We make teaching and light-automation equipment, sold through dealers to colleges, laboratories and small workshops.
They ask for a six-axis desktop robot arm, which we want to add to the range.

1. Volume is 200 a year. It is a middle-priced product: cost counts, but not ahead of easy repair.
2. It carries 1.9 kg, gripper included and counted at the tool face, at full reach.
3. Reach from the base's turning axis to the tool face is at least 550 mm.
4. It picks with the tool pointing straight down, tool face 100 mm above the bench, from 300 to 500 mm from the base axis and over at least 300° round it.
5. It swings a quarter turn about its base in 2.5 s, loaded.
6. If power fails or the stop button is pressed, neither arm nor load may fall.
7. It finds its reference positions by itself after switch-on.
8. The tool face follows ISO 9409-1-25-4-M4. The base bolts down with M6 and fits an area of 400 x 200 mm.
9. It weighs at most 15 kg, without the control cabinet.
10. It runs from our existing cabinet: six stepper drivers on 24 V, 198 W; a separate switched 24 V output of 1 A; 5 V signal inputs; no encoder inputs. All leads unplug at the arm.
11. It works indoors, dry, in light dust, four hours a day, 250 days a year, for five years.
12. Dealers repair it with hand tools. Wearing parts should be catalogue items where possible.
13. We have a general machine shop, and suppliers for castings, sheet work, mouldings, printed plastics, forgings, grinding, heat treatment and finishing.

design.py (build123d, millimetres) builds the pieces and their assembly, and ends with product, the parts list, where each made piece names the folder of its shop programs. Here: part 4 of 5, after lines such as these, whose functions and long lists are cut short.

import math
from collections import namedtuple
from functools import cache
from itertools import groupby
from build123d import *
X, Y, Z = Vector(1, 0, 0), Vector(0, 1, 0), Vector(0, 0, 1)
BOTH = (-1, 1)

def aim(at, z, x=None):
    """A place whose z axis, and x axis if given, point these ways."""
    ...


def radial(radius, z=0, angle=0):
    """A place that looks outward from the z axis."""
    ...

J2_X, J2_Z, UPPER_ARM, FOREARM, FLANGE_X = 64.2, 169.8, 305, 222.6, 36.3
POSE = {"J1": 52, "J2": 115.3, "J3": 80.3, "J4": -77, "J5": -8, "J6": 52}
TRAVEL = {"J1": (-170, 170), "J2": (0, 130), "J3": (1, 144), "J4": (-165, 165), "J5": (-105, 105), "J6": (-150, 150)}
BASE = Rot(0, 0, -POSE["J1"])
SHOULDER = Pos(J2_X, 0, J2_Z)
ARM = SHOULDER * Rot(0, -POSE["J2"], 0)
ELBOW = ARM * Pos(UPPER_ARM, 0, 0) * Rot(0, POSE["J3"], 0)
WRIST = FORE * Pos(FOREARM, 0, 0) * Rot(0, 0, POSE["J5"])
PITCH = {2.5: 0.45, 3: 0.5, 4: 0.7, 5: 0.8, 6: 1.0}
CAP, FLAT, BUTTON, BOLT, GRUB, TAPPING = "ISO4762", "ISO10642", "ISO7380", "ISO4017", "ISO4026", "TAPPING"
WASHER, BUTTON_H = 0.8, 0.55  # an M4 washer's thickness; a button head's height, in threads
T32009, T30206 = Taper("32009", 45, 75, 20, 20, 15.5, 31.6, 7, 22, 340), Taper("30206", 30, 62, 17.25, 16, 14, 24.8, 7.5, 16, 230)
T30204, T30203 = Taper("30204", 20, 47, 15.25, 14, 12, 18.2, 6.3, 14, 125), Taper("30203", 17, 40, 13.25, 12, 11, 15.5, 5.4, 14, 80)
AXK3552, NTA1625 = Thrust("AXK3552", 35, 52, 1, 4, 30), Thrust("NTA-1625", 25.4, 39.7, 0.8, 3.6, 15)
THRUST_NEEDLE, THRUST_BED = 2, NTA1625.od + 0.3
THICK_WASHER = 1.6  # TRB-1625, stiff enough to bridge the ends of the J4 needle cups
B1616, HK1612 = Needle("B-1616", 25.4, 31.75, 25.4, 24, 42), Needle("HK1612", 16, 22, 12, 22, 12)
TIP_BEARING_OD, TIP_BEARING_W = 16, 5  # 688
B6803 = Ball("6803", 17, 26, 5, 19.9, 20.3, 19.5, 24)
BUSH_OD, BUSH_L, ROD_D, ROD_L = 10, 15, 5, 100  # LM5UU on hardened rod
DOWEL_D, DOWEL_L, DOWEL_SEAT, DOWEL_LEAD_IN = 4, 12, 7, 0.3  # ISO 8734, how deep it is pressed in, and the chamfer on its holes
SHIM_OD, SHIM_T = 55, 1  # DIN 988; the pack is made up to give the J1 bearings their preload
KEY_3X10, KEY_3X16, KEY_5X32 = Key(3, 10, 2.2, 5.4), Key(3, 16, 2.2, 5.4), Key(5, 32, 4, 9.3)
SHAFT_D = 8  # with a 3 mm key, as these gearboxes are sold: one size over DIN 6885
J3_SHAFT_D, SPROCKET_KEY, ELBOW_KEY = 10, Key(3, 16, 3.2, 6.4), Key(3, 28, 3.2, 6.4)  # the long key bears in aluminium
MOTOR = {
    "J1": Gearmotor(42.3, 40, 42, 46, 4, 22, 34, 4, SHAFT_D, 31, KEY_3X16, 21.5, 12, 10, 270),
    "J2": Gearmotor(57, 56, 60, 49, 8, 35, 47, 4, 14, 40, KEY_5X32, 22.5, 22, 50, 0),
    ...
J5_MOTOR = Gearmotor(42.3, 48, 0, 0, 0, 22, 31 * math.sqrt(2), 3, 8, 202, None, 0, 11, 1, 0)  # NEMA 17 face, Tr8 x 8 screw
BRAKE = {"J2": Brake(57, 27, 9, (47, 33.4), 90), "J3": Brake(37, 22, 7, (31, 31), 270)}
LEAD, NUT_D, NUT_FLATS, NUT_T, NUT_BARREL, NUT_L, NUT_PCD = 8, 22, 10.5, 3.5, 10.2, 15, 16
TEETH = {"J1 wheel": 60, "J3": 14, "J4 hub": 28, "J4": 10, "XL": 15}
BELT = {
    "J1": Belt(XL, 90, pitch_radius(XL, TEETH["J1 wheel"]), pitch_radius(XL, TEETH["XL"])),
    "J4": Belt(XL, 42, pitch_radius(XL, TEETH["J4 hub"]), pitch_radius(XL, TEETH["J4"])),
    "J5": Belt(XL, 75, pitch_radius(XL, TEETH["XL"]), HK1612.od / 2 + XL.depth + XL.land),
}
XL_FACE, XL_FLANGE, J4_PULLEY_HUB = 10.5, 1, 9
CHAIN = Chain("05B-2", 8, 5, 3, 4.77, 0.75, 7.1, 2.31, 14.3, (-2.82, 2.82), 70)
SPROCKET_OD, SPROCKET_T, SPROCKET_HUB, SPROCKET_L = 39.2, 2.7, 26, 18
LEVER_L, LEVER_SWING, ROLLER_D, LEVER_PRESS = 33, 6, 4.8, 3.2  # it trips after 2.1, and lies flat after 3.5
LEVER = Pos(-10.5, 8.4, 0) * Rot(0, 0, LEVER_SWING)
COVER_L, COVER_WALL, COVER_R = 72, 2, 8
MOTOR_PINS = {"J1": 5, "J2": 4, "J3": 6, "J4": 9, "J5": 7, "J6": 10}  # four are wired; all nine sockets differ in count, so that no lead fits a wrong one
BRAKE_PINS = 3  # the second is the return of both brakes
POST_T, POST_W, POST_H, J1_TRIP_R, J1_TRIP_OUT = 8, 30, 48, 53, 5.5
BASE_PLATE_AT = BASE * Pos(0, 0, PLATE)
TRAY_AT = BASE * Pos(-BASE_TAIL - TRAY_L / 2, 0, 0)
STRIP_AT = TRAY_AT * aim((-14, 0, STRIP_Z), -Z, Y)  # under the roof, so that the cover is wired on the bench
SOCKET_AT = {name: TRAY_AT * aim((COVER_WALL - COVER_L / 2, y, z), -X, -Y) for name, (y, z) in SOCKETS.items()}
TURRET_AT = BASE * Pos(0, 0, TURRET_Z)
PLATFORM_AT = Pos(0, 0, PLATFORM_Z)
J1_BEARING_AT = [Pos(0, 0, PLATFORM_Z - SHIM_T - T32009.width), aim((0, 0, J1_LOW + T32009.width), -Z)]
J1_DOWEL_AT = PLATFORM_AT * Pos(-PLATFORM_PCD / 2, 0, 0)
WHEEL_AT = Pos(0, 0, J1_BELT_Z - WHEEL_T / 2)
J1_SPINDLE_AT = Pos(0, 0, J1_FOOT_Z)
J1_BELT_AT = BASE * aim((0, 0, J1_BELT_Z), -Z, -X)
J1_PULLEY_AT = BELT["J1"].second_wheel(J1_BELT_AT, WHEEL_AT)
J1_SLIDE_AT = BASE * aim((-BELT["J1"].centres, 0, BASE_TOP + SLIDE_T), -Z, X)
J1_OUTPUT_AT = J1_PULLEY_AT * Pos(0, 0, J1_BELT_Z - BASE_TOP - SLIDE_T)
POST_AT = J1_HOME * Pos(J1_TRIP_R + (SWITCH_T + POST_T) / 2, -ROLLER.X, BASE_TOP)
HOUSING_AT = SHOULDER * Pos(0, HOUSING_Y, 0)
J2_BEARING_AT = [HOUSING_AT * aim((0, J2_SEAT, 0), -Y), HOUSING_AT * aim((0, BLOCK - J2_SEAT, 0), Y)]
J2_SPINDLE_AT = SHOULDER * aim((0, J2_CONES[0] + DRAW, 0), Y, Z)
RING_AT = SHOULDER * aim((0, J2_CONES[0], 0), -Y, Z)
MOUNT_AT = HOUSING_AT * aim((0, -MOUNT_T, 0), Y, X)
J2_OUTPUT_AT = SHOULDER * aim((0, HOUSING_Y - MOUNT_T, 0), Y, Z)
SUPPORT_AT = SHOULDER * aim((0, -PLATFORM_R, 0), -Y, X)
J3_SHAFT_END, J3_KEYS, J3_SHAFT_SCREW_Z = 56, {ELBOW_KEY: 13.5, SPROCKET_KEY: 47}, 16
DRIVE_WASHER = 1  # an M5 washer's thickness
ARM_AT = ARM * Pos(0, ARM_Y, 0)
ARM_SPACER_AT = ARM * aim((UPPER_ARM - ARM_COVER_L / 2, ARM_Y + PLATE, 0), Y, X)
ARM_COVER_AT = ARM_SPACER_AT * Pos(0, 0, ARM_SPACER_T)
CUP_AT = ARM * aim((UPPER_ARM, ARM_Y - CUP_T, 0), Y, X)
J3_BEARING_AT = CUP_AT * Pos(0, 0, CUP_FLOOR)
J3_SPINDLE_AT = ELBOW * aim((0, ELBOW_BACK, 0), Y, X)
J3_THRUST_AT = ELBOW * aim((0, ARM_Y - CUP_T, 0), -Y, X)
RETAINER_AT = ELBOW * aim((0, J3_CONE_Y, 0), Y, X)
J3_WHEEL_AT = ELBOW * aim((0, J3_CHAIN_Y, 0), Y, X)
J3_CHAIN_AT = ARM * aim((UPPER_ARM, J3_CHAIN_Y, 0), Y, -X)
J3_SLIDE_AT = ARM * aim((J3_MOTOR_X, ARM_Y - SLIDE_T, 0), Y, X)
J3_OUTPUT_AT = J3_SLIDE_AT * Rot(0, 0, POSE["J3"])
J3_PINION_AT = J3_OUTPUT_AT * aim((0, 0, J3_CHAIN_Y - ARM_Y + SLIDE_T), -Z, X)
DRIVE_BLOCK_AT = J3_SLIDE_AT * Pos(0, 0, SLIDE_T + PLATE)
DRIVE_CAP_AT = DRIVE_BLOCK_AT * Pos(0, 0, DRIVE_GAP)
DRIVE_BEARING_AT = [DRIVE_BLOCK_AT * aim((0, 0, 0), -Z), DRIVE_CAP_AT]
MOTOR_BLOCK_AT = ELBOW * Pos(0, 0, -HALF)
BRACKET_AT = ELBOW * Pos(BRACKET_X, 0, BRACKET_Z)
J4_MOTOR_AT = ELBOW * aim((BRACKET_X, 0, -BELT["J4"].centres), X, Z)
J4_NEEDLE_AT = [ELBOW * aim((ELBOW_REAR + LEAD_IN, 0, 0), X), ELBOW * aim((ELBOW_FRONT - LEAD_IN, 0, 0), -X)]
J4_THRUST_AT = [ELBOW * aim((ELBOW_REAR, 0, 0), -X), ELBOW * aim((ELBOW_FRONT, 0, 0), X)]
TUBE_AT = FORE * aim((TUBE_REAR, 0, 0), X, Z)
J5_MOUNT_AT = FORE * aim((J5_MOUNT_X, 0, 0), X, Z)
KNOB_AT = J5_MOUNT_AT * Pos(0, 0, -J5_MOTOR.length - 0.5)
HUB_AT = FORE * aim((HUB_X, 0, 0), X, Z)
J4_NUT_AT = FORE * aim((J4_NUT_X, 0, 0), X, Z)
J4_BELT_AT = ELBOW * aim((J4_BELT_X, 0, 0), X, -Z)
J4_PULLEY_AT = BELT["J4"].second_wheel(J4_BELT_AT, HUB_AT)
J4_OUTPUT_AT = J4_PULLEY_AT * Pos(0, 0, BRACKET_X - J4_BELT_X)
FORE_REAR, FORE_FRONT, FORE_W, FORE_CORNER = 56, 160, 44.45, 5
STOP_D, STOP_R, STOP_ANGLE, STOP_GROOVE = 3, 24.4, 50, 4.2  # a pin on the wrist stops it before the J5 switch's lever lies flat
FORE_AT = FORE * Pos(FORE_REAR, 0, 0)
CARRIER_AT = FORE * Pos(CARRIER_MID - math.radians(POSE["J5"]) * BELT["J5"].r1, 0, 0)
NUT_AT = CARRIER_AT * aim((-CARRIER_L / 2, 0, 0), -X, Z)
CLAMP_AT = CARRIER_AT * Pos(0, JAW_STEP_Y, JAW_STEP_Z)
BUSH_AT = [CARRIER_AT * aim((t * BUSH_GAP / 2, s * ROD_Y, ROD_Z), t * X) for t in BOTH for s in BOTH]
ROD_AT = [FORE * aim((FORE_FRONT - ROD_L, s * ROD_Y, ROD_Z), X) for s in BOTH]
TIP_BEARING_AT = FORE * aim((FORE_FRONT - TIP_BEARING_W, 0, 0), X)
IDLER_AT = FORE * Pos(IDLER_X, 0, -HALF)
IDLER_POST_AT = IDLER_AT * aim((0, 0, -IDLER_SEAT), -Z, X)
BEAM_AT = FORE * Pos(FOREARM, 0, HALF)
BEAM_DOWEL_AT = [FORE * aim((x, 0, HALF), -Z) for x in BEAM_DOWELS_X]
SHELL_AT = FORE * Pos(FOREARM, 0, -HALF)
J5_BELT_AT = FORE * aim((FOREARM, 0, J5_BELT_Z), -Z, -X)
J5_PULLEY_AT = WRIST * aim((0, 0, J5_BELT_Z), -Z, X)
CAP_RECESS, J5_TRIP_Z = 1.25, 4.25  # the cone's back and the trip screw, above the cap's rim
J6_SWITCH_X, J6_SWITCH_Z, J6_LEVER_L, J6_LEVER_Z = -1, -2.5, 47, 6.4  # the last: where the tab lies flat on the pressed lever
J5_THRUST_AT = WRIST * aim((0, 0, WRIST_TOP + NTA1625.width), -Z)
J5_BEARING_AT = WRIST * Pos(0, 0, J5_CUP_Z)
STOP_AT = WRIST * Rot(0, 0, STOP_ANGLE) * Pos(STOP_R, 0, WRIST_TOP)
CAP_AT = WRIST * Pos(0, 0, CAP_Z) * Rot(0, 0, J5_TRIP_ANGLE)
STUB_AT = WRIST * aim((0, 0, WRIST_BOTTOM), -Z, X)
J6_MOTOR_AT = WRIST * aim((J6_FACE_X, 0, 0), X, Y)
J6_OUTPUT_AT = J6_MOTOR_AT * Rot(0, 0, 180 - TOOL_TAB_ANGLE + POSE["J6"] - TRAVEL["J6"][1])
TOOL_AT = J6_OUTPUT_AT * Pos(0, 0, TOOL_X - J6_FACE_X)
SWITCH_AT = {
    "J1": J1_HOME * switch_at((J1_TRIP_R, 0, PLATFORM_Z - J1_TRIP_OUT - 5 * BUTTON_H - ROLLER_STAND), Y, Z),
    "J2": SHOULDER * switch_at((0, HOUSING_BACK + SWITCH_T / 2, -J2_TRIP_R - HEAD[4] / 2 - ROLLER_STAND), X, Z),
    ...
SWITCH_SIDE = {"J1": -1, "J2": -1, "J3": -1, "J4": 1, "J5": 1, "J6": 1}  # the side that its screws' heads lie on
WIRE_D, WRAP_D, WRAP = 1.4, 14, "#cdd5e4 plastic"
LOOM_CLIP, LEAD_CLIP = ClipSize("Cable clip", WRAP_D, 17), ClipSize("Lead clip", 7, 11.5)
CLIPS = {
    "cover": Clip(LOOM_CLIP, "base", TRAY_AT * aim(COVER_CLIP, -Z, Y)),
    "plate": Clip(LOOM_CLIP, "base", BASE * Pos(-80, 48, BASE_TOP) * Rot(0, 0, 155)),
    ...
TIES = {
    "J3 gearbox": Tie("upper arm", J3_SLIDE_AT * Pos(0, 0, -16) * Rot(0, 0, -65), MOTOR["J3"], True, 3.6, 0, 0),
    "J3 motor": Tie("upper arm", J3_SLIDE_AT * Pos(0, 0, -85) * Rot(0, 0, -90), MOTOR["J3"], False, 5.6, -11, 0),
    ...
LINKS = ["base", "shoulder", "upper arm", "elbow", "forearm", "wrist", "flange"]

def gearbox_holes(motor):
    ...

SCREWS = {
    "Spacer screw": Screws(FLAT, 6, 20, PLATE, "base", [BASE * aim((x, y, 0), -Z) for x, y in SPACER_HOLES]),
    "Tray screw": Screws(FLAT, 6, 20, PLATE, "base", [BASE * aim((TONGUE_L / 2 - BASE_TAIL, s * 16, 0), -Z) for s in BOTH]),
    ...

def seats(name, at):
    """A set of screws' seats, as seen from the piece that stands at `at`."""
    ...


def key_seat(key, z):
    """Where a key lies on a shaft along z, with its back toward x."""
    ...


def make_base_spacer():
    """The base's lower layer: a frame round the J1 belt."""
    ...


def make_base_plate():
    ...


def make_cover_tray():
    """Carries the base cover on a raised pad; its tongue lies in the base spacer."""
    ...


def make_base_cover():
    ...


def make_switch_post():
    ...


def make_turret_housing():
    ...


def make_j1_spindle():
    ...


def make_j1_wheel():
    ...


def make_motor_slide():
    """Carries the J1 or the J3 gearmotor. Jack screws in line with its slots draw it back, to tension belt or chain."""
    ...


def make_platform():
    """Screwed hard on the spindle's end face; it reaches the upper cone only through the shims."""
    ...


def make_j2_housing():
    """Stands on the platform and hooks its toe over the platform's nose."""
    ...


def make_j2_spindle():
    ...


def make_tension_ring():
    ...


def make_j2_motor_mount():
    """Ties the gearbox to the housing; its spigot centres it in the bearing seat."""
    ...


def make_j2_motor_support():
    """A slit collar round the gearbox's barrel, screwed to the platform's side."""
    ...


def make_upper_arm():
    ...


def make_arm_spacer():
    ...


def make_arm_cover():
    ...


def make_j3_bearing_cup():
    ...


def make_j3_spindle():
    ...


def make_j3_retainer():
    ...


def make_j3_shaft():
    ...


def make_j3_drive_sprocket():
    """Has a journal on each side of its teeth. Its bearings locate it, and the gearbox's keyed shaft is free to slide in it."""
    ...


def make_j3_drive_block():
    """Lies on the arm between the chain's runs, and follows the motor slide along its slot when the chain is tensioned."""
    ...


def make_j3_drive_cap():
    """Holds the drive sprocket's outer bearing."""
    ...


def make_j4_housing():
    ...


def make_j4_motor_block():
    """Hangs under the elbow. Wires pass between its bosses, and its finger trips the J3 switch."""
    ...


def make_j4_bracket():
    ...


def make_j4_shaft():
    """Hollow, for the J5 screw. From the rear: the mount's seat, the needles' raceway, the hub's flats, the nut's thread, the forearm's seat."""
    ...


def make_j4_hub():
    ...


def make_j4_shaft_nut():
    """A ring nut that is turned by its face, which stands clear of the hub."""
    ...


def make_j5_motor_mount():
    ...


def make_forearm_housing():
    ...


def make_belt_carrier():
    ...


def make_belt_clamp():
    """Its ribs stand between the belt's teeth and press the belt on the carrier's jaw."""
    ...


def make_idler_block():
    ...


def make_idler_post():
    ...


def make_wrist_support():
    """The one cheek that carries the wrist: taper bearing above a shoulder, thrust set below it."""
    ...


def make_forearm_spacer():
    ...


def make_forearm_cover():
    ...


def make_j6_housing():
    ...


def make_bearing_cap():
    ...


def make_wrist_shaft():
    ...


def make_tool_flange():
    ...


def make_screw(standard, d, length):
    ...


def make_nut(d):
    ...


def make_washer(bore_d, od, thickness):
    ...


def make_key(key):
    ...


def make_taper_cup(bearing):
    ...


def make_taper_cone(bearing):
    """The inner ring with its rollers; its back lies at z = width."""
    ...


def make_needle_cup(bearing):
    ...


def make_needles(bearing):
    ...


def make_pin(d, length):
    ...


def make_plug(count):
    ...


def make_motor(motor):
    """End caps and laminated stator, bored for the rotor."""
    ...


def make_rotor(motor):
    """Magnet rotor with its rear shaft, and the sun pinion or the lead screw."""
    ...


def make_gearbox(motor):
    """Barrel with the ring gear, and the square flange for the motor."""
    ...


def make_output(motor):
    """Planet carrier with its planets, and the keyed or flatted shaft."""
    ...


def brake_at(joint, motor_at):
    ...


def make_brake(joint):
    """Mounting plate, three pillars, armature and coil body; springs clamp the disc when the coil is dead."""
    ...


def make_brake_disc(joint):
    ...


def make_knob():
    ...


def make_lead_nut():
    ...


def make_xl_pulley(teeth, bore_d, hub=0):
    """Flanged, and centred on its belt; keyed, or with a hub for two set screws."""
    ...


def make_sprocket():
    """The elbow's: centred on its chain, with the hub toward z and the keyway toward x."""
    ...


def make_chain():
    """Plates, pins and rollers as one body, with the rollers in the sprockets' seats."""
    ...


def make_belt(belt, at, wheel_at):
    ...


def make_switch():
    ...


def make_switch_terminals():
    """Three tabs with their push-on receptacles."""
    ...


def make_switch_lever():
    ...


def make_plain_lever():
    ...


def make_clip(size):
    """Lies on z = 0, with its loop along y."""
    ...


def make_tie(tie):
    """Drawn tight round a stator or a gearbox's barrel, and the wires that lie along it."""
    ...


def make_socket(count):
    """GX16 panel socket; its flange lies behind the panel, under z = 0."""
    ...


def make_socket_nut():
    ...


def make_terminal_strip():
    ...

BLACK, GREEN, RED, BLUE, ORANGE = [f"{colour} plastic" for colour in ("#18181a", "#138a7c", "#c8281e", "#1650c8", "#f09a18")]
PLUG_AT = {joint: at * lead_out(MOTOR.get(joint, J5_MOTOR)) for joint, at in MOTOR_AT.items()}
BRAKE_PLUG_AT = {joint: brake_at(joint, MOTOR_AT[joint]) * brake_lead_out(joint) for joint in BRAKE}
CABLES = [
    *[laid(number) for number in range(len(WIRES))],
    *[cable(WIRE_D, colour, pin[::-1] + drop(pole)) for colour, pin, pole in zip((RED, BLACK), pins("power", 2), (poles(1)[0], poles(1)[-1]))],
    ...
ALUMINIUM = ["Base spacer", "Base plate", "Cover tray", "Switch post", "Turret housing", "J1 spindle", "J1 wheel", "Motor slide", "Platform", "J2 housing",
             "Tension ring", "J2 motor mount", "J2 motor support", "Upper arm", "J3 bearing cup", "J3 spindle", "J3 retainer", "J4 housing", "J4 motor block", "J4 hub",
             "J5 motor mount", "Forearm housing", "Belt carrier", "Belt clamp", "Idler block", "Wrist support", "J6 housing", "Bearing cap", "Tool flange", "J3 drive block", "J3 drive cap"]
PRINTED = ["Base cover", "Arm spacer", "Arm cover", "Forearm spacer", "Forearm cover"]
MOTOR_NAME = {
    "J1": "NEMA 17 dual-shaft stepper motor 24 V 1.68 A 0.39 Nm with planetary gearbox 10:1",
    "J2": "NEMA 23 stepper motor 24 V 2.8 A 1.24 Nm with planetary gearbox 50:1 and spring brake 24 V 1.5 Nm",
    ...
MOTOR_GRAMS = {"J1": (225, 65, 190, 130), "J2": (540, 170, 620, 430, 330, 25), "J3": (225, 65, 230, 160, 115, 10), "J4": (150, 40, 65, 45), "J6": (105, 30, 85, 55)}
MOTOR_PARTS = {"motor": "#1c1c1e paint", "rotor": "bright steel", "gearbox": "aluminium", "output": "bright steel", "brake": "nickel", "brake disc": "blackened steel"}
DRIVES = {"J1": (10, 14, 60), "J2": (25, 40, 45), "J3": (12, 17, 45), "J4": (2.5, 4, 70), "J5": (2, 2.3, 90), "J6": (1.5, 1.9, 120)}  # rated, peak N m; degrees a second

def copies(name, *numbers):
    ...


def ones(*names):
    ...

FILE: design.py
def screws(name):
    screw = SCREWS[name]
    return [place * make_screw(screw.standard, screw.d, screw.length) for place in screw.places]


def screw_copies(name):
    return copies(name, *range(1, len(SCREWS[name].places) + 1))


def clip_copy(name):
    size = CLIPS[name].size
    return f"{size.piece}-{[other for other, clip in CLIPS.items() if clip.size == size].index(name) + 1}"


def body(name, *members):
    """These members, and the screws, clips and ties that go with them."""
    return [*members, *(copy for kind, screw in SCREWS.items() if screw.body == name for copy in screw_copies(kind)),
            *(clip_copy(where) for where, clip in CLIPS.items() if clip.link == name), *(f"{where} tie-1" for where, tie in TIES.items() if tie.link == name)]


def plugs(joint):
    """The plug of a joint's motor, and that of its brake."""
    motor = f"Motor plug-{list(MOTOR).index(joint) + 1}" if joint in MOTOR else "J5 plug-1"
    return [motor, f"Brake plug-{list(BRAKE).index(joint) + 1}"] if joint in BRAKE else [motor]


def gearmotor(joint):
    return ones(*[f"{joint} {part}" for part, _ in zip(MOTOR_PARTS, MOTOR_GRAMS[joint])])


def switch(number):
    return ones("J6 switch", "J6 switch terminals") if number == 6 else [f"Switch-{number}", f"Switch terminals-{number}"]


def lever(number):
    return "J6 switch lever-1" if number == 6 else f"Switch lever-{number}"


def made(name, material, finish):
    return {"folder": name.lower().replace(" ", "_"), "material": material, "finish": finish}


def bought(name, material, finish, grams, **more):
    return {"bought": name, "material": material, "finish": finish, "grams": grams, **more}


def thread(place, d, depth, pitch=None, male=False):
    return {"male": male, "d": d, "pitch": pitch or PITCH[d], "from": place.position, "to": (place * Pos(0, 0, -depth)).position}


def way(at, direction=Z):
    return (at * Pos(direction)).position - at.position


def hinge(name, on, moves, at, axis, **more):
    return {"name": name, "type": "hinge", "on": on, "moves": moves, "at": at.position, "axis": way(at, axis), **more}


def axis_joint(number, at, axis):
    name = f"J{number}"
    return hinge(name, LINKS[number - 1], LINKS[number], at, axis, range=[round(end - POSE[name], 1) for end in TRAVEL[name]])


def put(names, at, direction=Z, travel=40):
    return {"put": [names] if isinstance(names, str) else names, "from": way(at, direction), "travel": travel}


def fasten(*names):
    """One step for each set of screws, or for each screw where they point different ways."""
    steps = []
    for name in names:
        screw = SCREWS[name]
        if all((way(place) - way(screw.places[0])).length < 0.01 for place in screw.places):
            steps.append(put(screw_copies(name), screw.places[0], Z, screw.length + 12))
        else:
            steps += [put(copy, place, Z, screw.length + 6) for copy, place in zip(screw_copies(name), screw.places)]
    return steps


def group(name, first, *steps):
    return {"group": name, "steps": [{"put": first}, *steps]}


def fit_switch(number):
    joint = f"J{number}"
    return [put([*switch(number), lever(number)], SWITCH_AT[joint], SWITCH_SIDE[joint] * Z, 20), *fasten(f"{joint} switch screw")]


def fit_trip(joint):
    """A trip screw that stands proud goes in with its lock nut on it."""
    seat = SCREWS[f"{joint} trip screw"].places[0]
    return [group(f"{joint} trip", ones(f"{joint} lock nut"), *fasten(f"{joint} trip screw")), put(f"@{joint} trip", seat, Z, 15)]


def fit_clips(screw, *names):
    return [*[put(clip_copy(name), CLIPS[name].at, Z, 10) for name in names], *fasten(f"{screw} clip screw")]


def fit_taper(joint, number, at):
    return put([f"{joint} bearing cup ring-{number}", f"{joint} bearing cone-{number}"], at)


def lock_slide(joint, at, first):
    """Washers go in from the sides, under the motor's corners. The screws stay snug until the jack screws have set the tension."""
    return [*[put(copies("Washer", first + k, first + k + 2), at, side * Y, 15) for k, side in enumerate(BOTH)], put(screw_copies(f"{joint} slide screw"), at, -Z, 140)]


if __name__ == "__main__":
    xl_pulley, slide = make_xl_pulley(TEETH["XL"], SHAFT_D), make_motor_slide()
    switch_body, switch_terminals, switch_lever = make_switch(), make_switch_terminals(), make_switch_lever()
    roller_switches = [at for joint, at in SWITCH_AT.items() if joint != "J6"]
    cages = [*[at * Pos(0, 0, THICK_WASHER) for at in J4_THRUST_AT], J5_THRUST_AT * Pos(0, 0, NTA1625.washer)]
    thin_washers = [*[at * Pos(0, 0, THRUST_NEEDLE) for at in cages], J5_THRUST_AT]
    short_keys = [J1_OUTPUT_AT * key_seat(KEY_3X16, MOTOR["J1"].key_z), J3_OUTPUT_AT * key_seat(SPROCKET_KEY, MOTOR["J3"].key_z), J3_SPINDLE_AT * key_seat(SPROCKET_KEY, J3_KEYS[SPROCKET_KEY])]
    slide_washers = [seat * Pos(0, 0, -WASHER) for name in ("J1 slide screw", "J3 slide screw") for seat in SCREWS[name].places]

    assembly = Compound(children=[
        BASE * make_base_spacer(),  # Base spacer-1
        BASE_PLATE_AT * make_base_plate(),  # Base plate-1
        TRAY_AT * make_cover_tray(),  # Cover tray-1

        TRAY_AT * make_base_cover(),  # Base cover-1
        POST_AT * make_switch_post(),  # Switch post-1
        TURRET_AT * make_turret_housing(),  # Turret housing-1
        J1_SPINDLE_AT * make_j1_spindle(),  # J1 spindle-1
        WHEEL_AT * make_j1_wheel(),  # J1 wheel-1
        *[at * slide for at in (J1_SLIDE_AT, J3_SLIDE_AT)],  # Motor slide
        PLATFORM_AT * make_platform(),  # Platform-1
        HOUSING_AT * make_j2_housing(),  # J2 housing-1
        J2_SPINDLE_AT * make_j2_spindle(),  # J2 spindle-1
        RING_AT * make_tension_ring(),  # Tension ring-1
        MOUNT_AT * make_j2_motor_mount(),  # J2 motor mount-1
        SUPPORT_AT * make_j2_motor_support(),  # J2 motor support-1
        ARM_AT * make_upper_arm(),  # Upper arm-1
        ARM_SPACER_AT * make_arm_spacer(),  # Arm spacer-1
        ARM_COVER_AT * make_arm_cover(),  # Arm cover-1
        CUP_AT * make_j3_bearing_cup(),  # J3 bearing cup-1
        J3_SPINDLE_AT * make_j3_spindle(),  # J3 spindle-1
        RETAINER_AT * make_j3_retainer(),  # J3 retainer-1
        J3_SPINDLE_AT * make_j3_shaft(),  # J3 shaft-1
        J3_PINION_AT * make_j3_drive_sprocket(),  # J3 drive sprocket-1
        DRIVE_BLOCK_AT * make_j3_drive_block(),  # J3 drive block-1
        DRIVE_CAP_AT * make_j3_drive_cap(),  # J3 drive cap-1
        ELBOW * make_j4_housing(),  # J4 housing-1
        MOTOR_BLOCK_AT * make_j4_motor_block(),  # J4 motor block-1
        BRACKET_AT * make_j4_bracket(),  # J4 bracket-1
        TUBE_AT * make_j4_shaft(),  # J4 shaft-1
        HUB_AT * make_j4_hub(),  # J4 hub-1
        J4_NUT_AT * make_j4_shaft_nut(),  # J4 shaft nut-1
        J5_MOUNT_AT * make_j5_motor_mount(),  # J5 motor mount-1
        FORE_AT * make_forearm_housing(),  # Forearm housing-1
        CARRIER_AT * make_belt_carrier(),  # Belt carrier-1
        CLAMP_AT * make_belt_clamp(),  # Belt clamp-1
        IDLER_AT * make_idler_block(),  # Idler block-1
        IDLER_POST_AT * make_idler_post(),  # Idler post-1
        BEAM_AT * make_wrist_support(),  # Wrist support-1
        SHELL_AT * make_forearm_spacer(),  # Forearm spacer-1
        SHELL_AT * make_forearm_cover(),  # Forearm cover-1
        WRIST * make_j6_housing(),  # J6 housing-1
        CAP_AT * make_bearing_cap(),  # Bearing cap-1
        STUB_AT * make_wrist_shaft(),  # Wrist shaft-1
        TOOL_AT * make_tool_flange(),  # Tool flange-1
        J1_SLIDE_AT * make_motor(MOTOR["J1"]),  # J1 motor-1
        J1_SLIDE_AT * make_rotor(MOTOR["J1"]),  # J1 rotor-1
        J1_SLIDE_AT * make_gearbox(MOTOR["J1"]),  # J1 gearbox-1
        J1_OUTPUT_AT * make_output(MOTOR["J1"]),  # J1 output-1
        MOUNT_AT * make_motor(MOTOR["J2"]),  # J2 motor-1
        MOUNT_AT * make_rotor(MOTOR["J2"]),  # J2 rotor-1
        MOUNT_AT * make_gearbox(MOTOR["J2"]),  # J2 gearbox-1
        J2_OUTPUT_AT * make_output(MOTOR["J2"]),  # J2 output-1
        brake_at("J2", MOUNT_AT) * make_brake("J2"),  # J2 brake-1
        brake_at("J2", MOUNT_AT) * make_brake_disc("J2"),  # J2 brake disc-1
        J3_SLIDE_AT * make_motor(MOTOR["J3"]),  # J3 motor-1
        J3_SLIDE_AT * make_rotor(MOTOR["J3"]),  # J3 rotor-1
        J3_SLIDE_AT * make_gearbox(MOTOR["J3"]),  # J3 gearbox-1
        J3_OUTPUT_AT * make_output(MOTOR["J3"]),  # J3 output-1
        brake_at("J3", J3_SLIDE_AT) * make_brake("J3"),  # J3 brake-1
        brake_at("J3", J3_SLIDE_AT) * make_brake_disc("J3"),  # J3 brake disc-1
        J4_MOTOR_AT * make_motor(MOTOR["J4"]),  # J4 motor-1
        J4_MOTOR_AT * make_rotor(MOTOR["J4"]),  # J4 rotor-1
        J4_MOTOR_AT * make_gearbox(MOTOR["J4"]),  # J4 gearbox-1
        J4_OUTPUT_AT * make_output(MOTOR["J4"]),  # J4 output-1
        J5_MOUNT_AT * make_motor(J5_MOTOR),  # J5 motor-1
        J5_MOUNT_AT * make_rotor(J5_MOTOR),  # J5 rotor-1
        NUT_AT * make_lead_nut(),  # Lead nut-1
        KNOB_AT * make_knob(),  # Knob-1
        J6_MOTOR_AT * make_motor(MOTOR["J6"]),  # J6 motor-1
        J6_MOTOR_AT * make_rotor(MOTOR["J6"]),  # J6 rotor-1
        J6_MOTOR_AT * make_gearbox(MOTOR["J6"]),  # J6 gearbox-1
        J6_OUTPUT_AT * make_output(MOTOR["J6"]),  # J6 output-1
        *[at * make_taper_cup(T32009) for at in J1_BEARING_AT],  # J1 bearing cup ring
        *[at * make_taper_cone(T32009) for at in J1_BEARING_AT],  # J1 bearing cone
        *[at * make_taper_cup(T30206) for at in J2_BEARING_AT],  # J2 bearing cup ring
        *[at * make_taper_cone(T30206) for at in J2_BEARING_AT],  # J2 bearing cone
        J3_BEARING_AT * make_taper_cup(T30204),  # J3 bearing cup ring-1
        J3_BEARING_AT * make_taper_cone(T30204),  # J3 bearing cone-1
        J5_BEARING_AT * make_taper_cup(T30203),  # J5 bearing cup ring-1
        J5_BEARING_AT * make_taper_cone(T30203),  # J5 bearing cone-1
        *[J3_THRUST_AT * Pos(0, 0, z) * make_washer(*AXK3552[1:4]) for z in (0, AXK3552.width - AXK3552.washer)],  # Large thrust washer
        J3_THRUST_AT * Pos(0, 0, AXK3552.washer) * make_washer(AXK3552.bore, AXK3552.od, THRUST_NEEDLE),  # Large thrust cage-1
        *[at * make_washer(*NTA1625[1:4]) for at in thin_washers],  # Thrust washer
        *[at * make_washer(NTA1625.bore, NTA1625.od, THICK_WASHER) for at in J4_THRUST_AT],  # Thick thrust washer
        *[at * make_washer(NTA1625.bore, NTA1625.od, THRUST_NEEDLE) for at in cages],  # Thrust cage
        PLATFORM_AT * Pos(0, 0, -SHIM_T) * make_washer(T32009.bore + 0.1, SHIM_OD, SHIM_T),  # J1 shim-1
        *[at * Pos(0, 0, -DOWEL_SEAT) * make_pin(DOWEL_D, DOWEL_L) for at in (J1_DOWEL_AT, *BEAM_DOWEL_AT)],  # Dowel
        STOP_AT * Pos(0, 0, -DOWEL_SEAT) * make_pin(STOP_D, DOWEL_L),  # J5 stop pin-1
        *[at * make_needle_cup(B1616) for at in J4_NEEDLE_AT],  # J4 needle cup
        *[at * make_needles(B1616) for at in J4_NEEDLE_AT],  # J4 needles
        IDLER_POST_AT * Pos(0, 0, 0.1) * make_needle_cup(HK1612),  # Idler cup-1
        IDLER_POST_AT * Pos(0, 0, 0.1) * make_needles(HK1612),  # Idler needles-1
        TIP_BEARING_AT * make_washer(J5_MOTOR.shaft, TIP_BEARING_OD, TIP_BEARING_W),  # Tip bearing-1
        *[at * make_washer(B6803.bore, B6803.inner, B6803.width) for at in DRIVE_BEARING_AT],  # J3 drive bearing inner ring
        *[at * make_washer(B6803.outer, B6803.od, B6803.width) for at in DRIVE_BEARING_AT],  # J3 drive bearing outer ring
        *[at * make_pin(ROD_D, ROD_L) for at in ROD_AT],  # Guide rod
        *[at * make_washer(ROD_D + 0.04, BUSH_OD, BUSH_L) for at in BUSH_AT],  # Ball bush
        *[at * xl_pulley for at in (J1_PULLEY_AT, J5_PULLEY_AT)],  # XL pulley
        J3_WHEEL_AT * make_sprocket(),  # Sprocket-1
        J4_PULLEY_AT * make_xl_pulley(TEETH["J4"], MOTOR["J4"].shaft, J4_PULLEY_HUB),  # J4 pulley-1
        J1_BELT_AT * make_belt(BELT["J1"], J1_BELT_AT, WHEEL_AT),  # J1 belt-1
        J3_CHAIN_AT * make_chain(),  # J3 chain-1
        J4_BELT_AT * make_belt(BELT["J4"], J4_BELT_AT, HUB_AT),  # J4 belt-1
        J5_BELT_AT * make_belt(BELT["J5"], J5_BELT_AT, J5_PULLEY_AT),  # J5 belt-1
        *[at * make_key(KEY_3X16) for at in short_keys],  # Key
        J2_OUTPUT_AT * key_seat(KEY_5X32, MOTOR["J2"].key_z) * make_key(KEY_5X32),  # J2 key-1
        J3_SPINDLE_AT * key_seat(ELBOW_KEY, J3_KEYS[ELBOW_KEY]) * make_key(ELBOW_KEY),  # J3 key-1
        J5_PULLEY_AT * key_seat(KEY_3X10, 0) * make_key(KEY_3X10),  # J5 key-1
        *[at * switch_body for at in roller_switches],  # Switch
        *[at * switch_terminals for at in roller_switches],  # Switch terminals
        *[at * switch_lever for at in roller_switches],  # Switch lever
        SWITCH_AT["J6"] * make_switch(),  # J6 switch-1
        SWITCH_AT["J6"] * make_switch_terminals(),  # J6 switch terminals-1
        SWITCH_AT["J6"] * make_plain_lever(),  # J6 switch lever-1
        SOCKET_AT["J1"] * make_socket(MOTOR_PINS["J1"]),  # J1 socket-1
        SOCKET_AT["J2"] * make_socket(MOTOR_PINS["J2"]),  # J2 socket-1
        SOCKET_AT["J3"] * make_socket(MOTOR_PINS["J3"]),  # J3 socket-1
        SOCKET_AT["J4"] * make_socket(MOTOR_PINS["J4"]),  # J4 socket-1
        SOCKET_AT["J5"] * make_socket(MOTOR_PINS["J5"]),  # J5 socket-1
        SOCKET_AT["J6"] * make_socket(MOTOR_PINS["J6"]),  # J6 socket-1
        SOCKET_AT["brakes"] * make_socket(BRAKE_PINS),  # Brake socket-1
        SOCKET_AT["signals"] * make_socket(8),  # Signal socket-1
        SOCKET_AT["power"] * make_socket(2),  # Power socket-1
        *[at * make_socket_nut() for at in SOCKET_AT.values()],  # Socket nut
        STRIP_AT * make_terminal_strip(),  # Terminal strip-1
        *[PLUG_AT[joint] * make_plug(4) for joint in MOTOR],  # Motor plug
        PLUG_AT["J5"] * make_plug(4),  # J5 plug-1
        *[at * make_plug(2) for at in BRAKE_PLUG_AT.values()],  # Brake plug
        *[clip.at * make_clip(LOOM_CLIP) for clip in CLIPS.values() if clip.size == LOOM_CLIP],  # Cable clip
        *[clip.at * make_clip(LEAD_CLIP) for clip in CLIPS.values() if clip.size == LEAD_CLIP],  # Lead clip
        TIES["J3 gearbox"].at * make_tie(TIES["J3 gearbox"]),  # J3 gearbox tie-1
        TIES["J3 motor"].at * make_tie(TIES["J3 motor"]),  # J3 motor tie-1
        TIES["J4 motor"].at * make_tie(TIES["J4 motor"]),  # J4 motor tie-1
        TIES["J5 motor"].at * make_tie(TIES["J5 motor"]),  # J5 motor tie-1
        TIES["J6 motor"].at * make_tie(TIES["J6 motor"]),  # J6 motor tie-1
        *[at * make_washer(4.3, 9, WASHER) for at in slide_washers],  # Washer
        *[seat * Pos(0, 0, -DRIVE_WASHER) * make_washer(5.3, 10, DRIVE_WASHER) for seat in SCREWS["J3 block screw"].places],  # J3 block washer
        PLATFORM_AT * aim((J1_TRIP_R, 0, 0), -Z, Y) * make_nut(5),  # J1 lock nut-1
        CAP_AT * aim((FORE_W / 2, 0, J5_TRIP_Z), X, Y) * make_nut(4),  # J5 lock nut-1
        *screws("Spacer screw"),  # Spacer screw
        *screws("Tray screw"),  # Tray screw
        *screws("Base cover screw"),  # Base cover screw
        *screws("Strip screw"),  # Strip screw
        *screws("Turret screw"),  # Turret screw
        *screws("Post screw"),  # Post screw
        *screws("J1 gearbox screw"),  # J1 gearbox screw
        *screws("J1 slide screw"),  # J1 slide screw
        *screws("J1 jack screw"),  # J1 jack screw
        *screws("J1 pulley screw"),  # J1 pulley screw
        *screws("Wheel screw"),  # Wheel screw
        *screws("Platform screw"),  # Platform screw
        *screws("J1 trip screw"),  # J1 trip screw
        *screws("Foot screw"),  # Foot screw
        *screws("Toe screw"),  # Toe screw
        *screws("Support screw"),  # Support screw
        *screws("Support clamp screw"),  # Support clamp screw
        *screws("J2 gearbox screw"),  # J2 gearbox screw
        *screws("J2 mount screw"),  # J2 mount screw
        *screws("Ring screw"),  # Ring screw
        *screws("J2 key screw"),  # J2 key screw
        *screws("J2 shaft screw"),  # J2 shaft screw
        *screws("Arm screw"),  # Arm screw
        *screws("J2 trip screw"),  # J2 trip screw
        *screws("J3 gearbox screw"),  # J3 gearbox screw
        *screws("J3 slide screw"),  # J3 slide screw
        *screws("Jack screw"),  # Jack screw
        *screws("Cup screw"),  # Cup screw
        *screws("Arm cover screw"),  # Arm cover screw
        *screws("J3 block screw"),  # J3 block screw
        *screws("J3 cap screw"),  # J3 cap screw
        *screws("Elbow sprocket screw"),  # Elbow sprocket screw
        *screws("J3 shaft screw"),  # J3 shaft screw
        *screws("Retainer screw"),  # Retainer screw
        *screws("Ear flat screw"),  # Ear flat screw
        *screws("Ear cap screw"),  # Ear cap screw
        *screws("Motor block screw"),  # Motor block screw
        *screws("Bracket screw"),  # Bracket screw
        *screws("J4 gearbox screw"),  # J4 gearbox screw
        *screws("J4 pulley screw"),  # J4 pulley screw
        *screws("J5 motor screw"),  # J5 motor screw
        *screws("J5 mount screw"),  # J5 mount screw
        *screws("J4 trip screw"),  # J4 trip screw
        *screws("Hub screw"),  # Hub screw
        *screws("Forearm screw"),  # Forearm screw
        *screws("Rod screw"),  # Rod screw
        *screws("Tip bearing screw"),  # Tip bearing screw
        *screws("Idler lock screw"),  # Idler lock screw
        *screws("Idler tension screw"),  # Idler tension screw
        *screws("Idler post screw"),  # Idler post screw
        *screws("Wrist support screw"),  # Wrist support screw
        *screws("Forearm cover screw"),  # Forearm cover screw
        *screws("Forearm lid screw"),  # Forearm lid screw
        *screws("Nut screw"),  # Nut screw
        *screws("Belt clamp screw"),  # Belt clamp screw
        *screws("J5 pulley screw"),  # J5 pulley screw
        *screws("Cap screw"),  # Cap screw
        *screws("J5 trip screw"),  # J5 trip screw
        *screws("Wrist shaft screw"),  # Wrist shaft screw
        *screws("J6 gearbox screw"),  # J6 gearbox screw
        *screws("Flange screw"),  # Flange screw
        *screws("Base clip screw"),  # Base clip screw
        *screws("Plate clip screw"),  # Plate clip screw
        *screws("Platform clip screw"),  # Platform clip screw
        *screws("Housing clip screw"),  # Housing clip screw
        *screws("Support clip screw"),  # Support clip screw
        *screws("Arm clip screw"),  # Arm clip screw
        *screws("Elbow clip screw"),  # Elbow clip screw
        *screws("Forearm clip screw"),  # Forearm clip screw
        *screws("J1 switch screw"),  # J1 switch screw
        *screws("J2 switch screw"),  # J2 switch screw
        *screws("J3 switch screw"),  # J3 switch screw
        *screws("J4 switch screw"),  # J4 switch screw
        *screws("J5 switch screw"),  # J5 switch screw
        *screws("J6 switch screw"),  # J6 switch screw
    ])

    product = {
        "name": "Six-axis desktop robot arm",
        "yearly": 200,
        "pieces": {
            **{name: made(name, "aluminium 6061-T6", "aluminium") for name in ALUMINIUM},
            **{name: made(name, "PA12", "#eceee8 plastic") for name in PRINTED},
            "J2 spindle": made("J2 spindle", "aluminium 7075-T6", "aluminium"),
            "J3 shaft": made("J3 shaft", "alloy steel 42CrMo4", "blackened steel"),
            **{name: made(name, "steel C45", "blackened steel") for name in ("Wrist shaft", "J4 shaft nut", "J3 drive sprocket")},
            **{name: made(name, "case-hardening steel 16MnCr5", "ground steel") for name in ("J4 shaft", "Idler post")},
            "J4 bracket": made("J4 bracket", "mild steel S235", "zinc steel"),
            **{name: {"bought": f"{s.standard} {'' if s.standard == TAPPING else 'M'}{s.d}x{s.length}", "finish": "nickel"} for name, s in SCREWS.items()},
            **{f"{joint} {part}": bought(MOTOR_NAME[joint], "steel", finish, grams, threads=[thread(p, motor.screw, 2 * motor.screw) for p in gearbox_holes(motor) if part == "gearbox"])
               for joint, motor in MOTOR.items() for (part, finish), grams in zip(MOTOR_PARTS.items(), MOTOR_GRAMS[joint])},
            "J5 motor": bought(MOTOR_NAME["J5"], "steel", MOTOR_PARTS["motor"], 290, threads=[thread(p, 3, 5) for p in gearbox_holes(J5_MOTOR)]),
            # The screw has four starts and a lead of 8; its thread is listed by the pitch of 2
            "J5 rotor": bought(MOTOR_NAME["J5"], "stainless steel 304", "bright steel", 135, threads=[thread(Pos(0, 0, J5_MOTOR.shaft_l - 8), 8, J5_MOTOR.shaft_l - 11, 2, True)]),
            "Lead nut": bought(MOTOR_NAME["J5"], "brass", "brass", 8, threads=[thread(Pos(0, 0, NUT_T + 1.5), 8, NUT_L, 2)]),
            "Knob": bought("fluted push-on knob 22 mm for a 5 mm shaft", "ABS", "black plastic", 5),
            **{f"{joint} bearing {ring}": bought(f"taper roller bearing {b.code}, {b.bore} x {b.od} x {b.width}", "bearing steel 100Cr6", "ground steel", round(share * b.grams))
               for joint, b in (("J1", T32009), ("J2", T30206), ("J3", T30204), ("J5", T30203)) for ring, share in (("cup ring", 0.35), ("cone", 0.65))},
            **{f"{size} {part}": bought(f"needle thrust bearing {t.code} with its washers, {t.bore} x {t.od}", "bearing steel 100Cr6", "ground steel", t.grams / 3)
               for size, t in (("Large thrust", AXK3552), ("Thrust", NTA1625)) for part in ("cage", "washer")},
            "Thick thrust washer": bought(f"needle thrust bearing {NTA1625.code} with its washers, {NTA1625.bore} x {NTA1625.od}", "bearing steel 100Cr6", "ground steel", 9),
            "J1 shim": bought(f"shim ring {T32009.bore} x {SHIM_OD} x {SHIM_T}, steel, DIN 988", "steel", "bright steel", 6),
            **{name: bought(f"hardened dowel pin {d} m6 x {DOWEL_L}, steel, ISO 8734", "bearing steel 100Cr6", "ground steel", grams) for name, d, grams in (("Dowel", DOWEL_D, 1.2), ("J5 stop pin", STOP_D, 0.7))},
            **{name: bought(f"caged needle roller bearing {b.code}, bore {b.bore}, outside {b.od}, {b.width} wide", "bearing steel 100Cr6", "bright steel", b.grams / 2)
               for name, b in (("J4 needle cup", B1616), ("J4 needles", B1616), ("Idler cup", HK1612), ("Idler needles", HK1612))},
            "Tip bearing": {"bought": "BEARING 688"},
            **{f"J3 drive bearing {ring} ring": {"bought": f"BEARING {B6803.code}"} for ring in ("inner", "outer")},
            "Guide rod": bought(f"hardened ground shaft {ROD_D} h6 x {ROD_L}", "hardened shaft steel", "ground steel", 15.4),
            "Ball bush": bought("linear ball bush 5 x 10 x 15, standard, 167 N", "bearing steel", "ground steel", 4),
            # Its keyway is ordered in line with a groove: that sets the J5 carrier in the middle of its room.
            "XL pulley": bought("timing pulley XL, 15 teeth, 9.5 mm belt, bore 8, keyway in line with a groove", "aluminium 6061", "aluminium", 13, threads=[thread(radial(10.3), 4, 5.1)]),
            "Sprocket": bought(f"sprocket {CHAIN.code}, {TEETH['J3']} teeth, bore {J3_SHAFT_D}, keyway {SPROCKET_KEY.w}", "steel C45", "blackened steel", 80,
                               threads=[thread(radial(SPROCKET_HUB / 2, SPROCKET_L / 2), 4, 6.8)]),
            "J3 chain": bought(f"roller chain {CHAIN.code}, duplex, {CHAIN.links} pitches", "steel", "blackened steel", 196),
            "J4 pulley": bought("timing pulley XL, 10 teeth, 9.5 mm belt, bore 6", "aluminium 6061", "aluminium", 9,
                                threads=[thread(seat * Pos(0, 0, 0.5), 3, 4) for seat in seats("J4 pulley screw", J4_PULLEY_AT)]),
            **{f"{joint} belt": bought(f"timing belt XL, {b.tooth.width} wide, endless, {b.teeth} teeth", "rubber", "black rubber", grams, flexible=True)
               for (joint, b), grams in zip(BELT.items(), (9, 4, 8))},
            **{name: bought(f"parallel key DIN6885 A {k.w} x {k.w} x {k.length}, steel C45", "steel C45", "bright steel", grams)
               for name, k, grams in (("Key", KEY_3X16, 1.1), ("J2 key", KEY_5X32, 6.1), ("J3 key", ELBOW_KEY, 1.9), ("J5 key", KEY_3X10, 0.7))},
            **{name + part: bought(f"lever microswitch {kind}, 15 A 250 V", material, finish, grams)
               for name, kind in (("Switch", "V-156-1C25, roller lever"), ("J6 switch", f"V-153-1C25, long lever cut to {J6_LEVER_L}"))
               for part, material, finish, grams in (("", "pbt", "#2b2d31 plastic", 6), (" terminals", "brass", "nickel", 2), (" lever", "stainless steel 304", "stainless steel", 0.9))},
            **{name: bought(f"GX aviation connector, 16 mm panel socket, {pins} pins, 125 V, 5 A", "zinc alloy, nickel plated", "nickel", 12, threads=[thread(Pos(0, 0, 11.5), 16, 11.5, 1, True)])
               for name, pins in (*[(f"{joint} socket", count) for joint, count in MOTOR_PINS.items()], ("Brake socket", BRAKE_PINS), ("Signal socket", 8), ("Power socket", 2))},
            "Socket nut": bought("panel nut M16 x 1", "brass, nickel plated", "nickel", 1.4, threads=[thread(Pos(0, 0, COVER_WALL + 2), 16, 2, 1)]),
            "Terminal strip": bought("terminal strip, 8 poles, 2.5 mm2, 24 A", "pa6", "white plastic", 18),
            **{name: bought(f"keyed crimp plug XH 2.5, {ways} ways, 250 V, 3 A, {colour}", "pa6", f"{colour} plastic", 0.15 * ways)
               for name, ways, colour in (("Motor plug", 4, "black"), ("J5 plug", 4, "white"), ("Brake plug", 2, "black"))},
            "Cable clip": bought("nylon cable clip 14 mm, 10 wide, M4, natural", "pa6", WRAP, 1),
            "Lead clip": bought("nylon P-clip 7 mm, 10 wide, M4, black", "pa6", BLACK, 0.7),
            **{f"{name} tie": bought("cable tie 2.5 x 200, nylon, 80 N", "pa66", BLACK, 0.5, flexible=True) for name in TIES},
            "Washer": {"bought": "ISO7089 M4"},
            "J3 block washer": {"bought": "ISO7089 M5"},
            "J1 lock nut": {"bought": "ISO4032 M5"},
            "J5 lock nut": {"bought": "ISO4032 M4"},
        },

        "bodies": {
            "base": [],
            "shoulder": body("shoulder", *ones("J1 spindle", "J1 wheel", "J1 shim", "Dowel", "Platform", "J1 lock nut", "J2 housing", "J2 motor mount", "J2 motor support", "J2 motor", "J2 gearbox", "J2 brake"),
                             *copies("J1 bearing cone", 1, 2), *copies("J2 bearing cup ring", 1, 2), *switch(2), *plugs("J2")),
            "upper arm": body("upper arm", *ones("Upper arm", "J2 spindle", "Tension ring", "J2 output", "J2 key", "Arm spacer", "Arm cover", "J3 bearing cup", "J3 bearing cup ring",
                                                 "Large thrust washer", "J3 motor", "J3 gearbox", "J3 brake", "J3 chain", "J3 drive block", "J3 drive cap"),
                              *copies("J3 drive bearing outer ring", 1, 2), *copies("J3 block washer", 1, 2),
                              "Motor slide-2", *copies("Washer", 5, 6, 7, 8), *copies("J2 bearing cone", 1, 2), *switch(3), *plugs("J3")),
            "elbow": body("elbow", *ones("J4 housing", "J3 spindle", "J3 retainer", "J3 shaft", "J3 key", "J3 bearing cone", "Large thrust cage", "J4 motor block", "J4 bracket", "J4 motor", "J4 gearbox", "J4 belt"),
                          "Large thrust washer-2", "Sprocket-1", "Key-3", *copies("J4 needle cup", 1, 2), *copies("Thick thrust washer", 1, 2), *switch(4), *plugs("J4")),
            "forearm": body("forearm", *ones("Forearm housing", "J4 shaft", "J4 hub", "J4 shaft nut", "J5 motor mount", "J5 motor", "Idler block", "Idler post", "Idler needles", "Wrist support", "Forearm spacer",
                                             "Forearm cover", "J5 bearing cup ring", "Tip bearing", "J5 belt"), *copies("J4 needles", 1, 2), *copies("Thrust cage", 1, 2),
                            *copies("Thrust washer", 1, 2, 4), *copies("Guide rod", 1, 2), *copies("Dowel", 2, 3), *switch(5), *plugs("J5")),
            "wrist": body("wrist", *ones("J6 housing", "J5 stop pin", "Bearing cap", "J5 lock nut", "Wrist shaft", "J5 key", "J5 bearing cone", "J6 motor", "J6 gearbox"),
                          "XL pulley-2", "Thrust cage-3", "Thrust washer-3", *switch(6), *plugs("J6")),
            "flange": body("flange", *ones("Tool flange", "J6 output")),
            "J1 output": body("J1 output", *ones("J1 output", "XL pulley", "Key")),
            "J3 output": body("J3 output", *ones("J3 output", "J3 drive sprocket"), "Key-2", *copies("J3 drive bearing inner ring", 1, 2)),
            "J4 output": body("J4 output", *ones("J4 output", "J4 pulley")),
            "J5 carrier": body("J5 carrier", *ones("Belt carrier", "Belt clamp", "Lead nut"), *copies("Ball bush", 1, 2, 3, 4)),
            "J5 idler": ones("Idler cup"),
            "J5 rotor": ones("J5 rotor", "Knob"),
            **{f"{joint} rotor": ones(f"{joint} rotor", *[f"{joint} brake disc"] * (joint in BRAKE)) for joint in MOTOR},
            **{f"J{n} lever": [lever(n)] for n in range(1, 7)},
        },
        "joins": [
            *[[ring, "Turret housing-1", "press"] for ring in copies("J1 bearing cup ring", 1, 2)],
            *[[ring, "J2 housing-1", "press"] for ring in copies("J2 bearing cup ring", 1, 2)],
            *[[cone, f"{joint} spindle-1", "press"] for joint in ("J1", "J2") for cone in copies(f"{joint} bearing cone", 1, 2)],
            ["J3 bearing cone-1", "J3 spindle-1", "press"],
            ["J5 bearing cone-1", "J6 housing-1", "press"],
            ["J3 bearing cup ring-1", "J3 bearing cup-1", "press"],
            ["J5 bearing cup ring-1", "Wrist support-1", "press"],
            *[[ring, "J3 drive sprocket-1", "press"] for ring in copies("J3 drive bearing inner ring", 1, 2)],
            *[[cup, "J4 housing-1", "press"] for cup in copies("J4 needle cup", 1, 2)],
            *[[bush, "Belt carrier-1", "press"] for bush in copies("Ball bush", 1, 2, 3, 4)],
            ["Dowel-1", "J1 spindle-1", "press"],
            *[[dowel, "Wrist support-1", "press"] for dowel in copies("Dowel", 2, 3)],
            ["J5 stop pin-1", "J6 housing-1", "press"],
            *[[plug, f"{joint} {unit}-1", "press"] for joint in POSE for plug, unit in zip(plugs(joint), ("motor", "brake"))],
            ["Knob-1", "J5 rotor-1", "press"],
            ["J2 motor support-1", "J2 gearbox-1", "clamp"],
            *[[f"{name} tie-1", f"{name}-1", "tie"] for name in TIES],
        ],
        "joints": [
            axis_joint(1, J1_BEARING_AT[0], Z),
            axis_joint(2, SHOULDER, -Y),
            axis_joint(3, ELBOW, Y),
            axis_joint(4, ELBOW, X),
            axis_joint(5, WRIST, Z),
            axis_joint(6, J6_MOTOR_AT, Z),
            hinge("J1 output", "base", "J1 output", J1_SLIDE_AT, -Z),
            hinge("J3 output", "upper arm", "J3 output", J3_SLIDE_AT, Z),
            hinge("J4 output", "elbow", "J4 output", J4_MOTOR_AT, Z),
            hinge("J5 idler", "forearm", "J5 idler", IDLER_POST_AT, -Z),
            {**hinge("J5 carrier", "forearm", "J5 carrier", CARRIER_AT, -X), "type": "slide", "range": [math.radians(end - POSE["J5"]) * BELT["J5"].r1 for end in TRAVEL["J5"]]},
            hinge("J1 rotor", "base", "J1 rotor", J1_SLIDE_AT, -Z),
            hinge("J2 rotor", "shoulder", "J2 rotor", MOUNT_AT, -Z),
            hinge("J3 rotor", "upper arm", "J3 rotor", J3_SLIDE_AT, Z),
            hinge("J4 rotor", "elbow", "J4 rotor", J4_MOTOR_AT, Z),
            hinge("J5 rotor", "forearm", "J5 rotor", J5_MOUNT_AT, Z),
            hinge("J6 rotor", "wrist", "J6 rotor", J6_MOTOR_AT, Z),
            *[hinge(f"{joint} lever", link, f"{joint} lever", at * LEVER, -Z, range=[0, LEVER_SWING]) for (joint, at), link in zip(SWITCH_AT.items(), LINKS)],
        ],
        "stops": [{"joint": "J5", "at": TRAVEL["J5"][1] - POSE["J5"], "between": ["J5 stop pin-1", "Wrist support-1"]}],
        "couples": [
            {"follows": "J1 output", "drive": "J1", "between": ["XL pulley-1", "J1 wheel-1"], "belt": "J1 belt-1"},
            {"follows": "J3 output", "drive": "J3", "between": ["J3 drive sprocket-1", "Sprocket-1"], "belt": "J3 chain-1"},
            {"follows": "J4 output", "drive": "J4", "between": ["J4 pulley-1", "J4 hub-1"], "belt": "J4 belt-1"},
            {"follows": "J5 idler", "drive": "J5", "between": ["Idler cup-1", "XL pulley-2"], "belt": "J5 belt-1"},
            {"follows": "J5 carrier", "drive": "J5", "ratio": math.radians(BELT["J5"].r1), "between": ["Belt clamp-1", "XL pulley-2"], "belt": "J5 belt-1"},  # no wheel: clamped to a straight run
            {"follows": "J5 rotor", "drive": "J5 carrier", "ratio": 360 / LEAD, "between": ["J5 rotor-1", "Lead nut-1"], "unit": True},
            *[{"follows": f"{joint} rotor", "drive": joint if joint in ("J2", "J6") else f"{joint} output", "ratio": motor.ratio, "between": ones(f"{joint} rotor", f"{joint} output"), "unit": True}
              for joint, motor in MOTOR.items()],
        ],
        "followers": [{"joint": f"J{n} lever", "between": [lever(n), {3: "J4 motor block-1", 6: "Tool flange-1"}.get(n, f"J{n} trip screw-1")], "toward": -1} for n in range(1, 7)],
        "drives": [{"joint": joint, "by": ones(f"{joint} motor", f"{joint} rotor"), "rated": rated, "peak": peak, "speed": speed, "brake": joint in BRAKE} for joint, (rated, peak, speed) in DRIVES.items()],
        "tools": [{"on": "Tool flange-1", "at": (WRIST * Pos(FLANGE_X, 0, 0)).position, "payload_kg": 1.9}],
        # The control box is a cabinet of its own; its latching stop button cuts the 24 V of drivers and brakes together.
        #   24 V, 8.25 A supply behind a 10 A fuse: six step drivers, each to four pins of its own socket (5 A a pin), then four leads and a keyed plug (3 A) to its motor:
        #     J1 1.68 A, J2 2.8 A, J3 1.68 A, J4 0.67 A, J5 1.68 A, J6 1 A. Black and green are one phase, red and blue the other.
        #   24 V, 0.6 A through a 1 A fuse and the brake relay, a diode across each coil: three-pin socket with a shared return, orange pairs and keyed plugs to J2 (0.35 A) and J3 (0.25 A).
        #   5 V, 0.1 A from the controller: two-pin socket, seven bridged poles of the terminal strip, then the commons of the six home switches.
        #   Each closed contact returns through the eight-pin socket to an input, with 0 V from the eighth pole beside it. The arm runs open loop, with no encoders or fans.
        "cables": CABLES,
        "order": [
            {"put": ["Turret housing-1"]},
            fit_taper("J1", 1, J1_BEARING_AT[0]), fit_taper("J1", 2, J1_BEARING_AT[1]),
            put("J1 spindle-1", BASE, -Z, 90), put("Dowel-1", BASE), put("J1 shim-1", BASE),
            group("platform", ones("J2 housing"), fit_taper("J2", 1, J2_BEARING_AT[0]), fit_taper("J2", 2, J2_BEARING_AT[1]),
                  put("Platform-1", BASE, -Z), *fasten("Foot screw", "Toe screw"), *fit_trip("J1"), *fit_switch(2)),
            put("@platform", BASE), *fasten("Platform screw"),
            group("base plate", ones("Switch post"), *fit_switch(1), put("Base plate-1", BASE, -Z), *fasten("Post screw")),
            put("@base plate", BASE, -Z, 90), *fasten("Turret screw"),
            put("J1 wheel-1", BASE, -Z), *fasten("Wheel screw"),
            group("J1 drive", gearmotor("J1"), put("Motor slide-1", J1_SLIDE_AT), *fasten("J1 gearbox screw"),
                  put("Key-1", J1_OUTPUT_AT, X, 10), put("XL pulley-1", J1_OUTPUT_AT), *fasten("J1 pulley screw")),
            put("@J1 drive", BASE), *lock_slide("J1", J1_SLIDE_AT, 1),
            {"put": ["J1 belt-1"], "in_place": "wound"},  # endless: laid over both wheels while the slide is slack
            *fasten("J1 jack screw"),
            put("Base spacer-1", BASE, -Z), *fasten("Spacer screw"),
            put("Cover tray-1", BASE, -Z), *fasten("Tray screw"),
            group("base cover", ones("Base cover"), put("Terminal strip-1", BASE, -Z, 90), *fasten("Strip screw"),
                  put([*ones(*[f"{joint} socket" for joint in POSE]), "Brake socket-1", "Signal socket-1", "Power socket-1"], BASE, X, 20),
                  put(copies("Socket nut", *range(1, 10)), BASE, -X, 20), put("Cable clip-1", BASE, -Z, 90), *fasten("Base clip screw")),
            put("@base cover", BASE, Z, 120), *fasten("Base cover screw"),
            put("J2 spindle-1", ARM, Y, 60), put("Tension ring-1", ARM, -Y), *fasten("Ring screw"),
            group("J2 drive", gearmotor("J2"), put("J2 motor support-1", MOUNT_AT, Z, 100), put("J2 motor mount-1", MOUNT_AT, Z, 50), *fasten("J2 gearbox screw"),
                  {"put": ["J2 key-1"], "path": [way(J2_OUTPUT_AT, 5 * X), way(J2_OUTPUT_AT, 40 * Z)]}),
            put("@J2 drive", ARM, -Y, 60), *fasten("J2 mount screw", "Support screw", "Support clamp screw"),
            put("J2 key screw-1", SHOULDER, Z, 45), put("J2 shaft screw-1", SHOULDER, X, 45),
            group("elbow spindle", ones("J3 shaft"), put("J3 key-1", J3_SPINDLE_AT, X, 10), put("J3 spindle-1", ARM, -Y), *fasten("J3 shaft screw"),
                  put(["Large thrust washer-2", "Large thrust cage-1", "Large thrust washer-1"], ARM, Y, 50)),
            group("J3 drive", gearmotor("J3"), put("Motor slide-2", J3_SLIDE_AT), *fasten("J3 gearbox screw"), put("Key-2", J3_OUTPUT_AT, X, 10)),
            group("drive sprocket", ones("J3 drive sprocket"),
                  *[put([f"J3 drive bearing {ring} ring-{n}" for ring in ("inner", "outer")], at) for n, at in enumerate(DRIVE_BEARING_AT, 1)]),
            group("upper arm", ones("J3 bearing cup"), fit_taper("J3", 1, J3_BEARING_AT), put("Upper arm-1", ARM, Y), *fasten("Cup screw"), *fit_switch(3),
                  put("@elbow spindle", ARM, -Y, 60), put("J3 retainer-1", ARM, Y), *fasten("Retainer screw"),
                  put("Key-3", J3_SPINDLE_AT, X, 10), put("Sprocket-1", ARM, Y), *fasten("Elbow sprocket screw"),
                  put("@J3 drive", ARM, -Y), *lock_slide("J3", J3_SLIDE_AT, 5),
                  put("J3 drive block-1", ARM, Y), put("@drive sprocket", ARM, Y),
                  put(copies("J3 block washer", 1, 2), ARM, Y), *fasten("J3 block screw"),  # snug until the chain is tensioned, then 6 N m before the slide is locked
                  put("J3 drive cap-1", ARM, Y), *fasten("J3 cap screw"),  # pushed up to the ledge; across the arm, the gearbox's shaft lines up block and cap
                  {"put": ["J3 chain-1"], "in_place": "wound"},  # laid over both sprockets and closed with its connecting link
                  *fasten("Jack screw", "J2 trip screw")),
            put("@upper arm", ARM, Y, 140), *fasten("Arm screw"),
            put("Arm spacer-1", ARM, Y), put("Arm cover-1", ARM, Y), *fasten("Arm cover screw"),
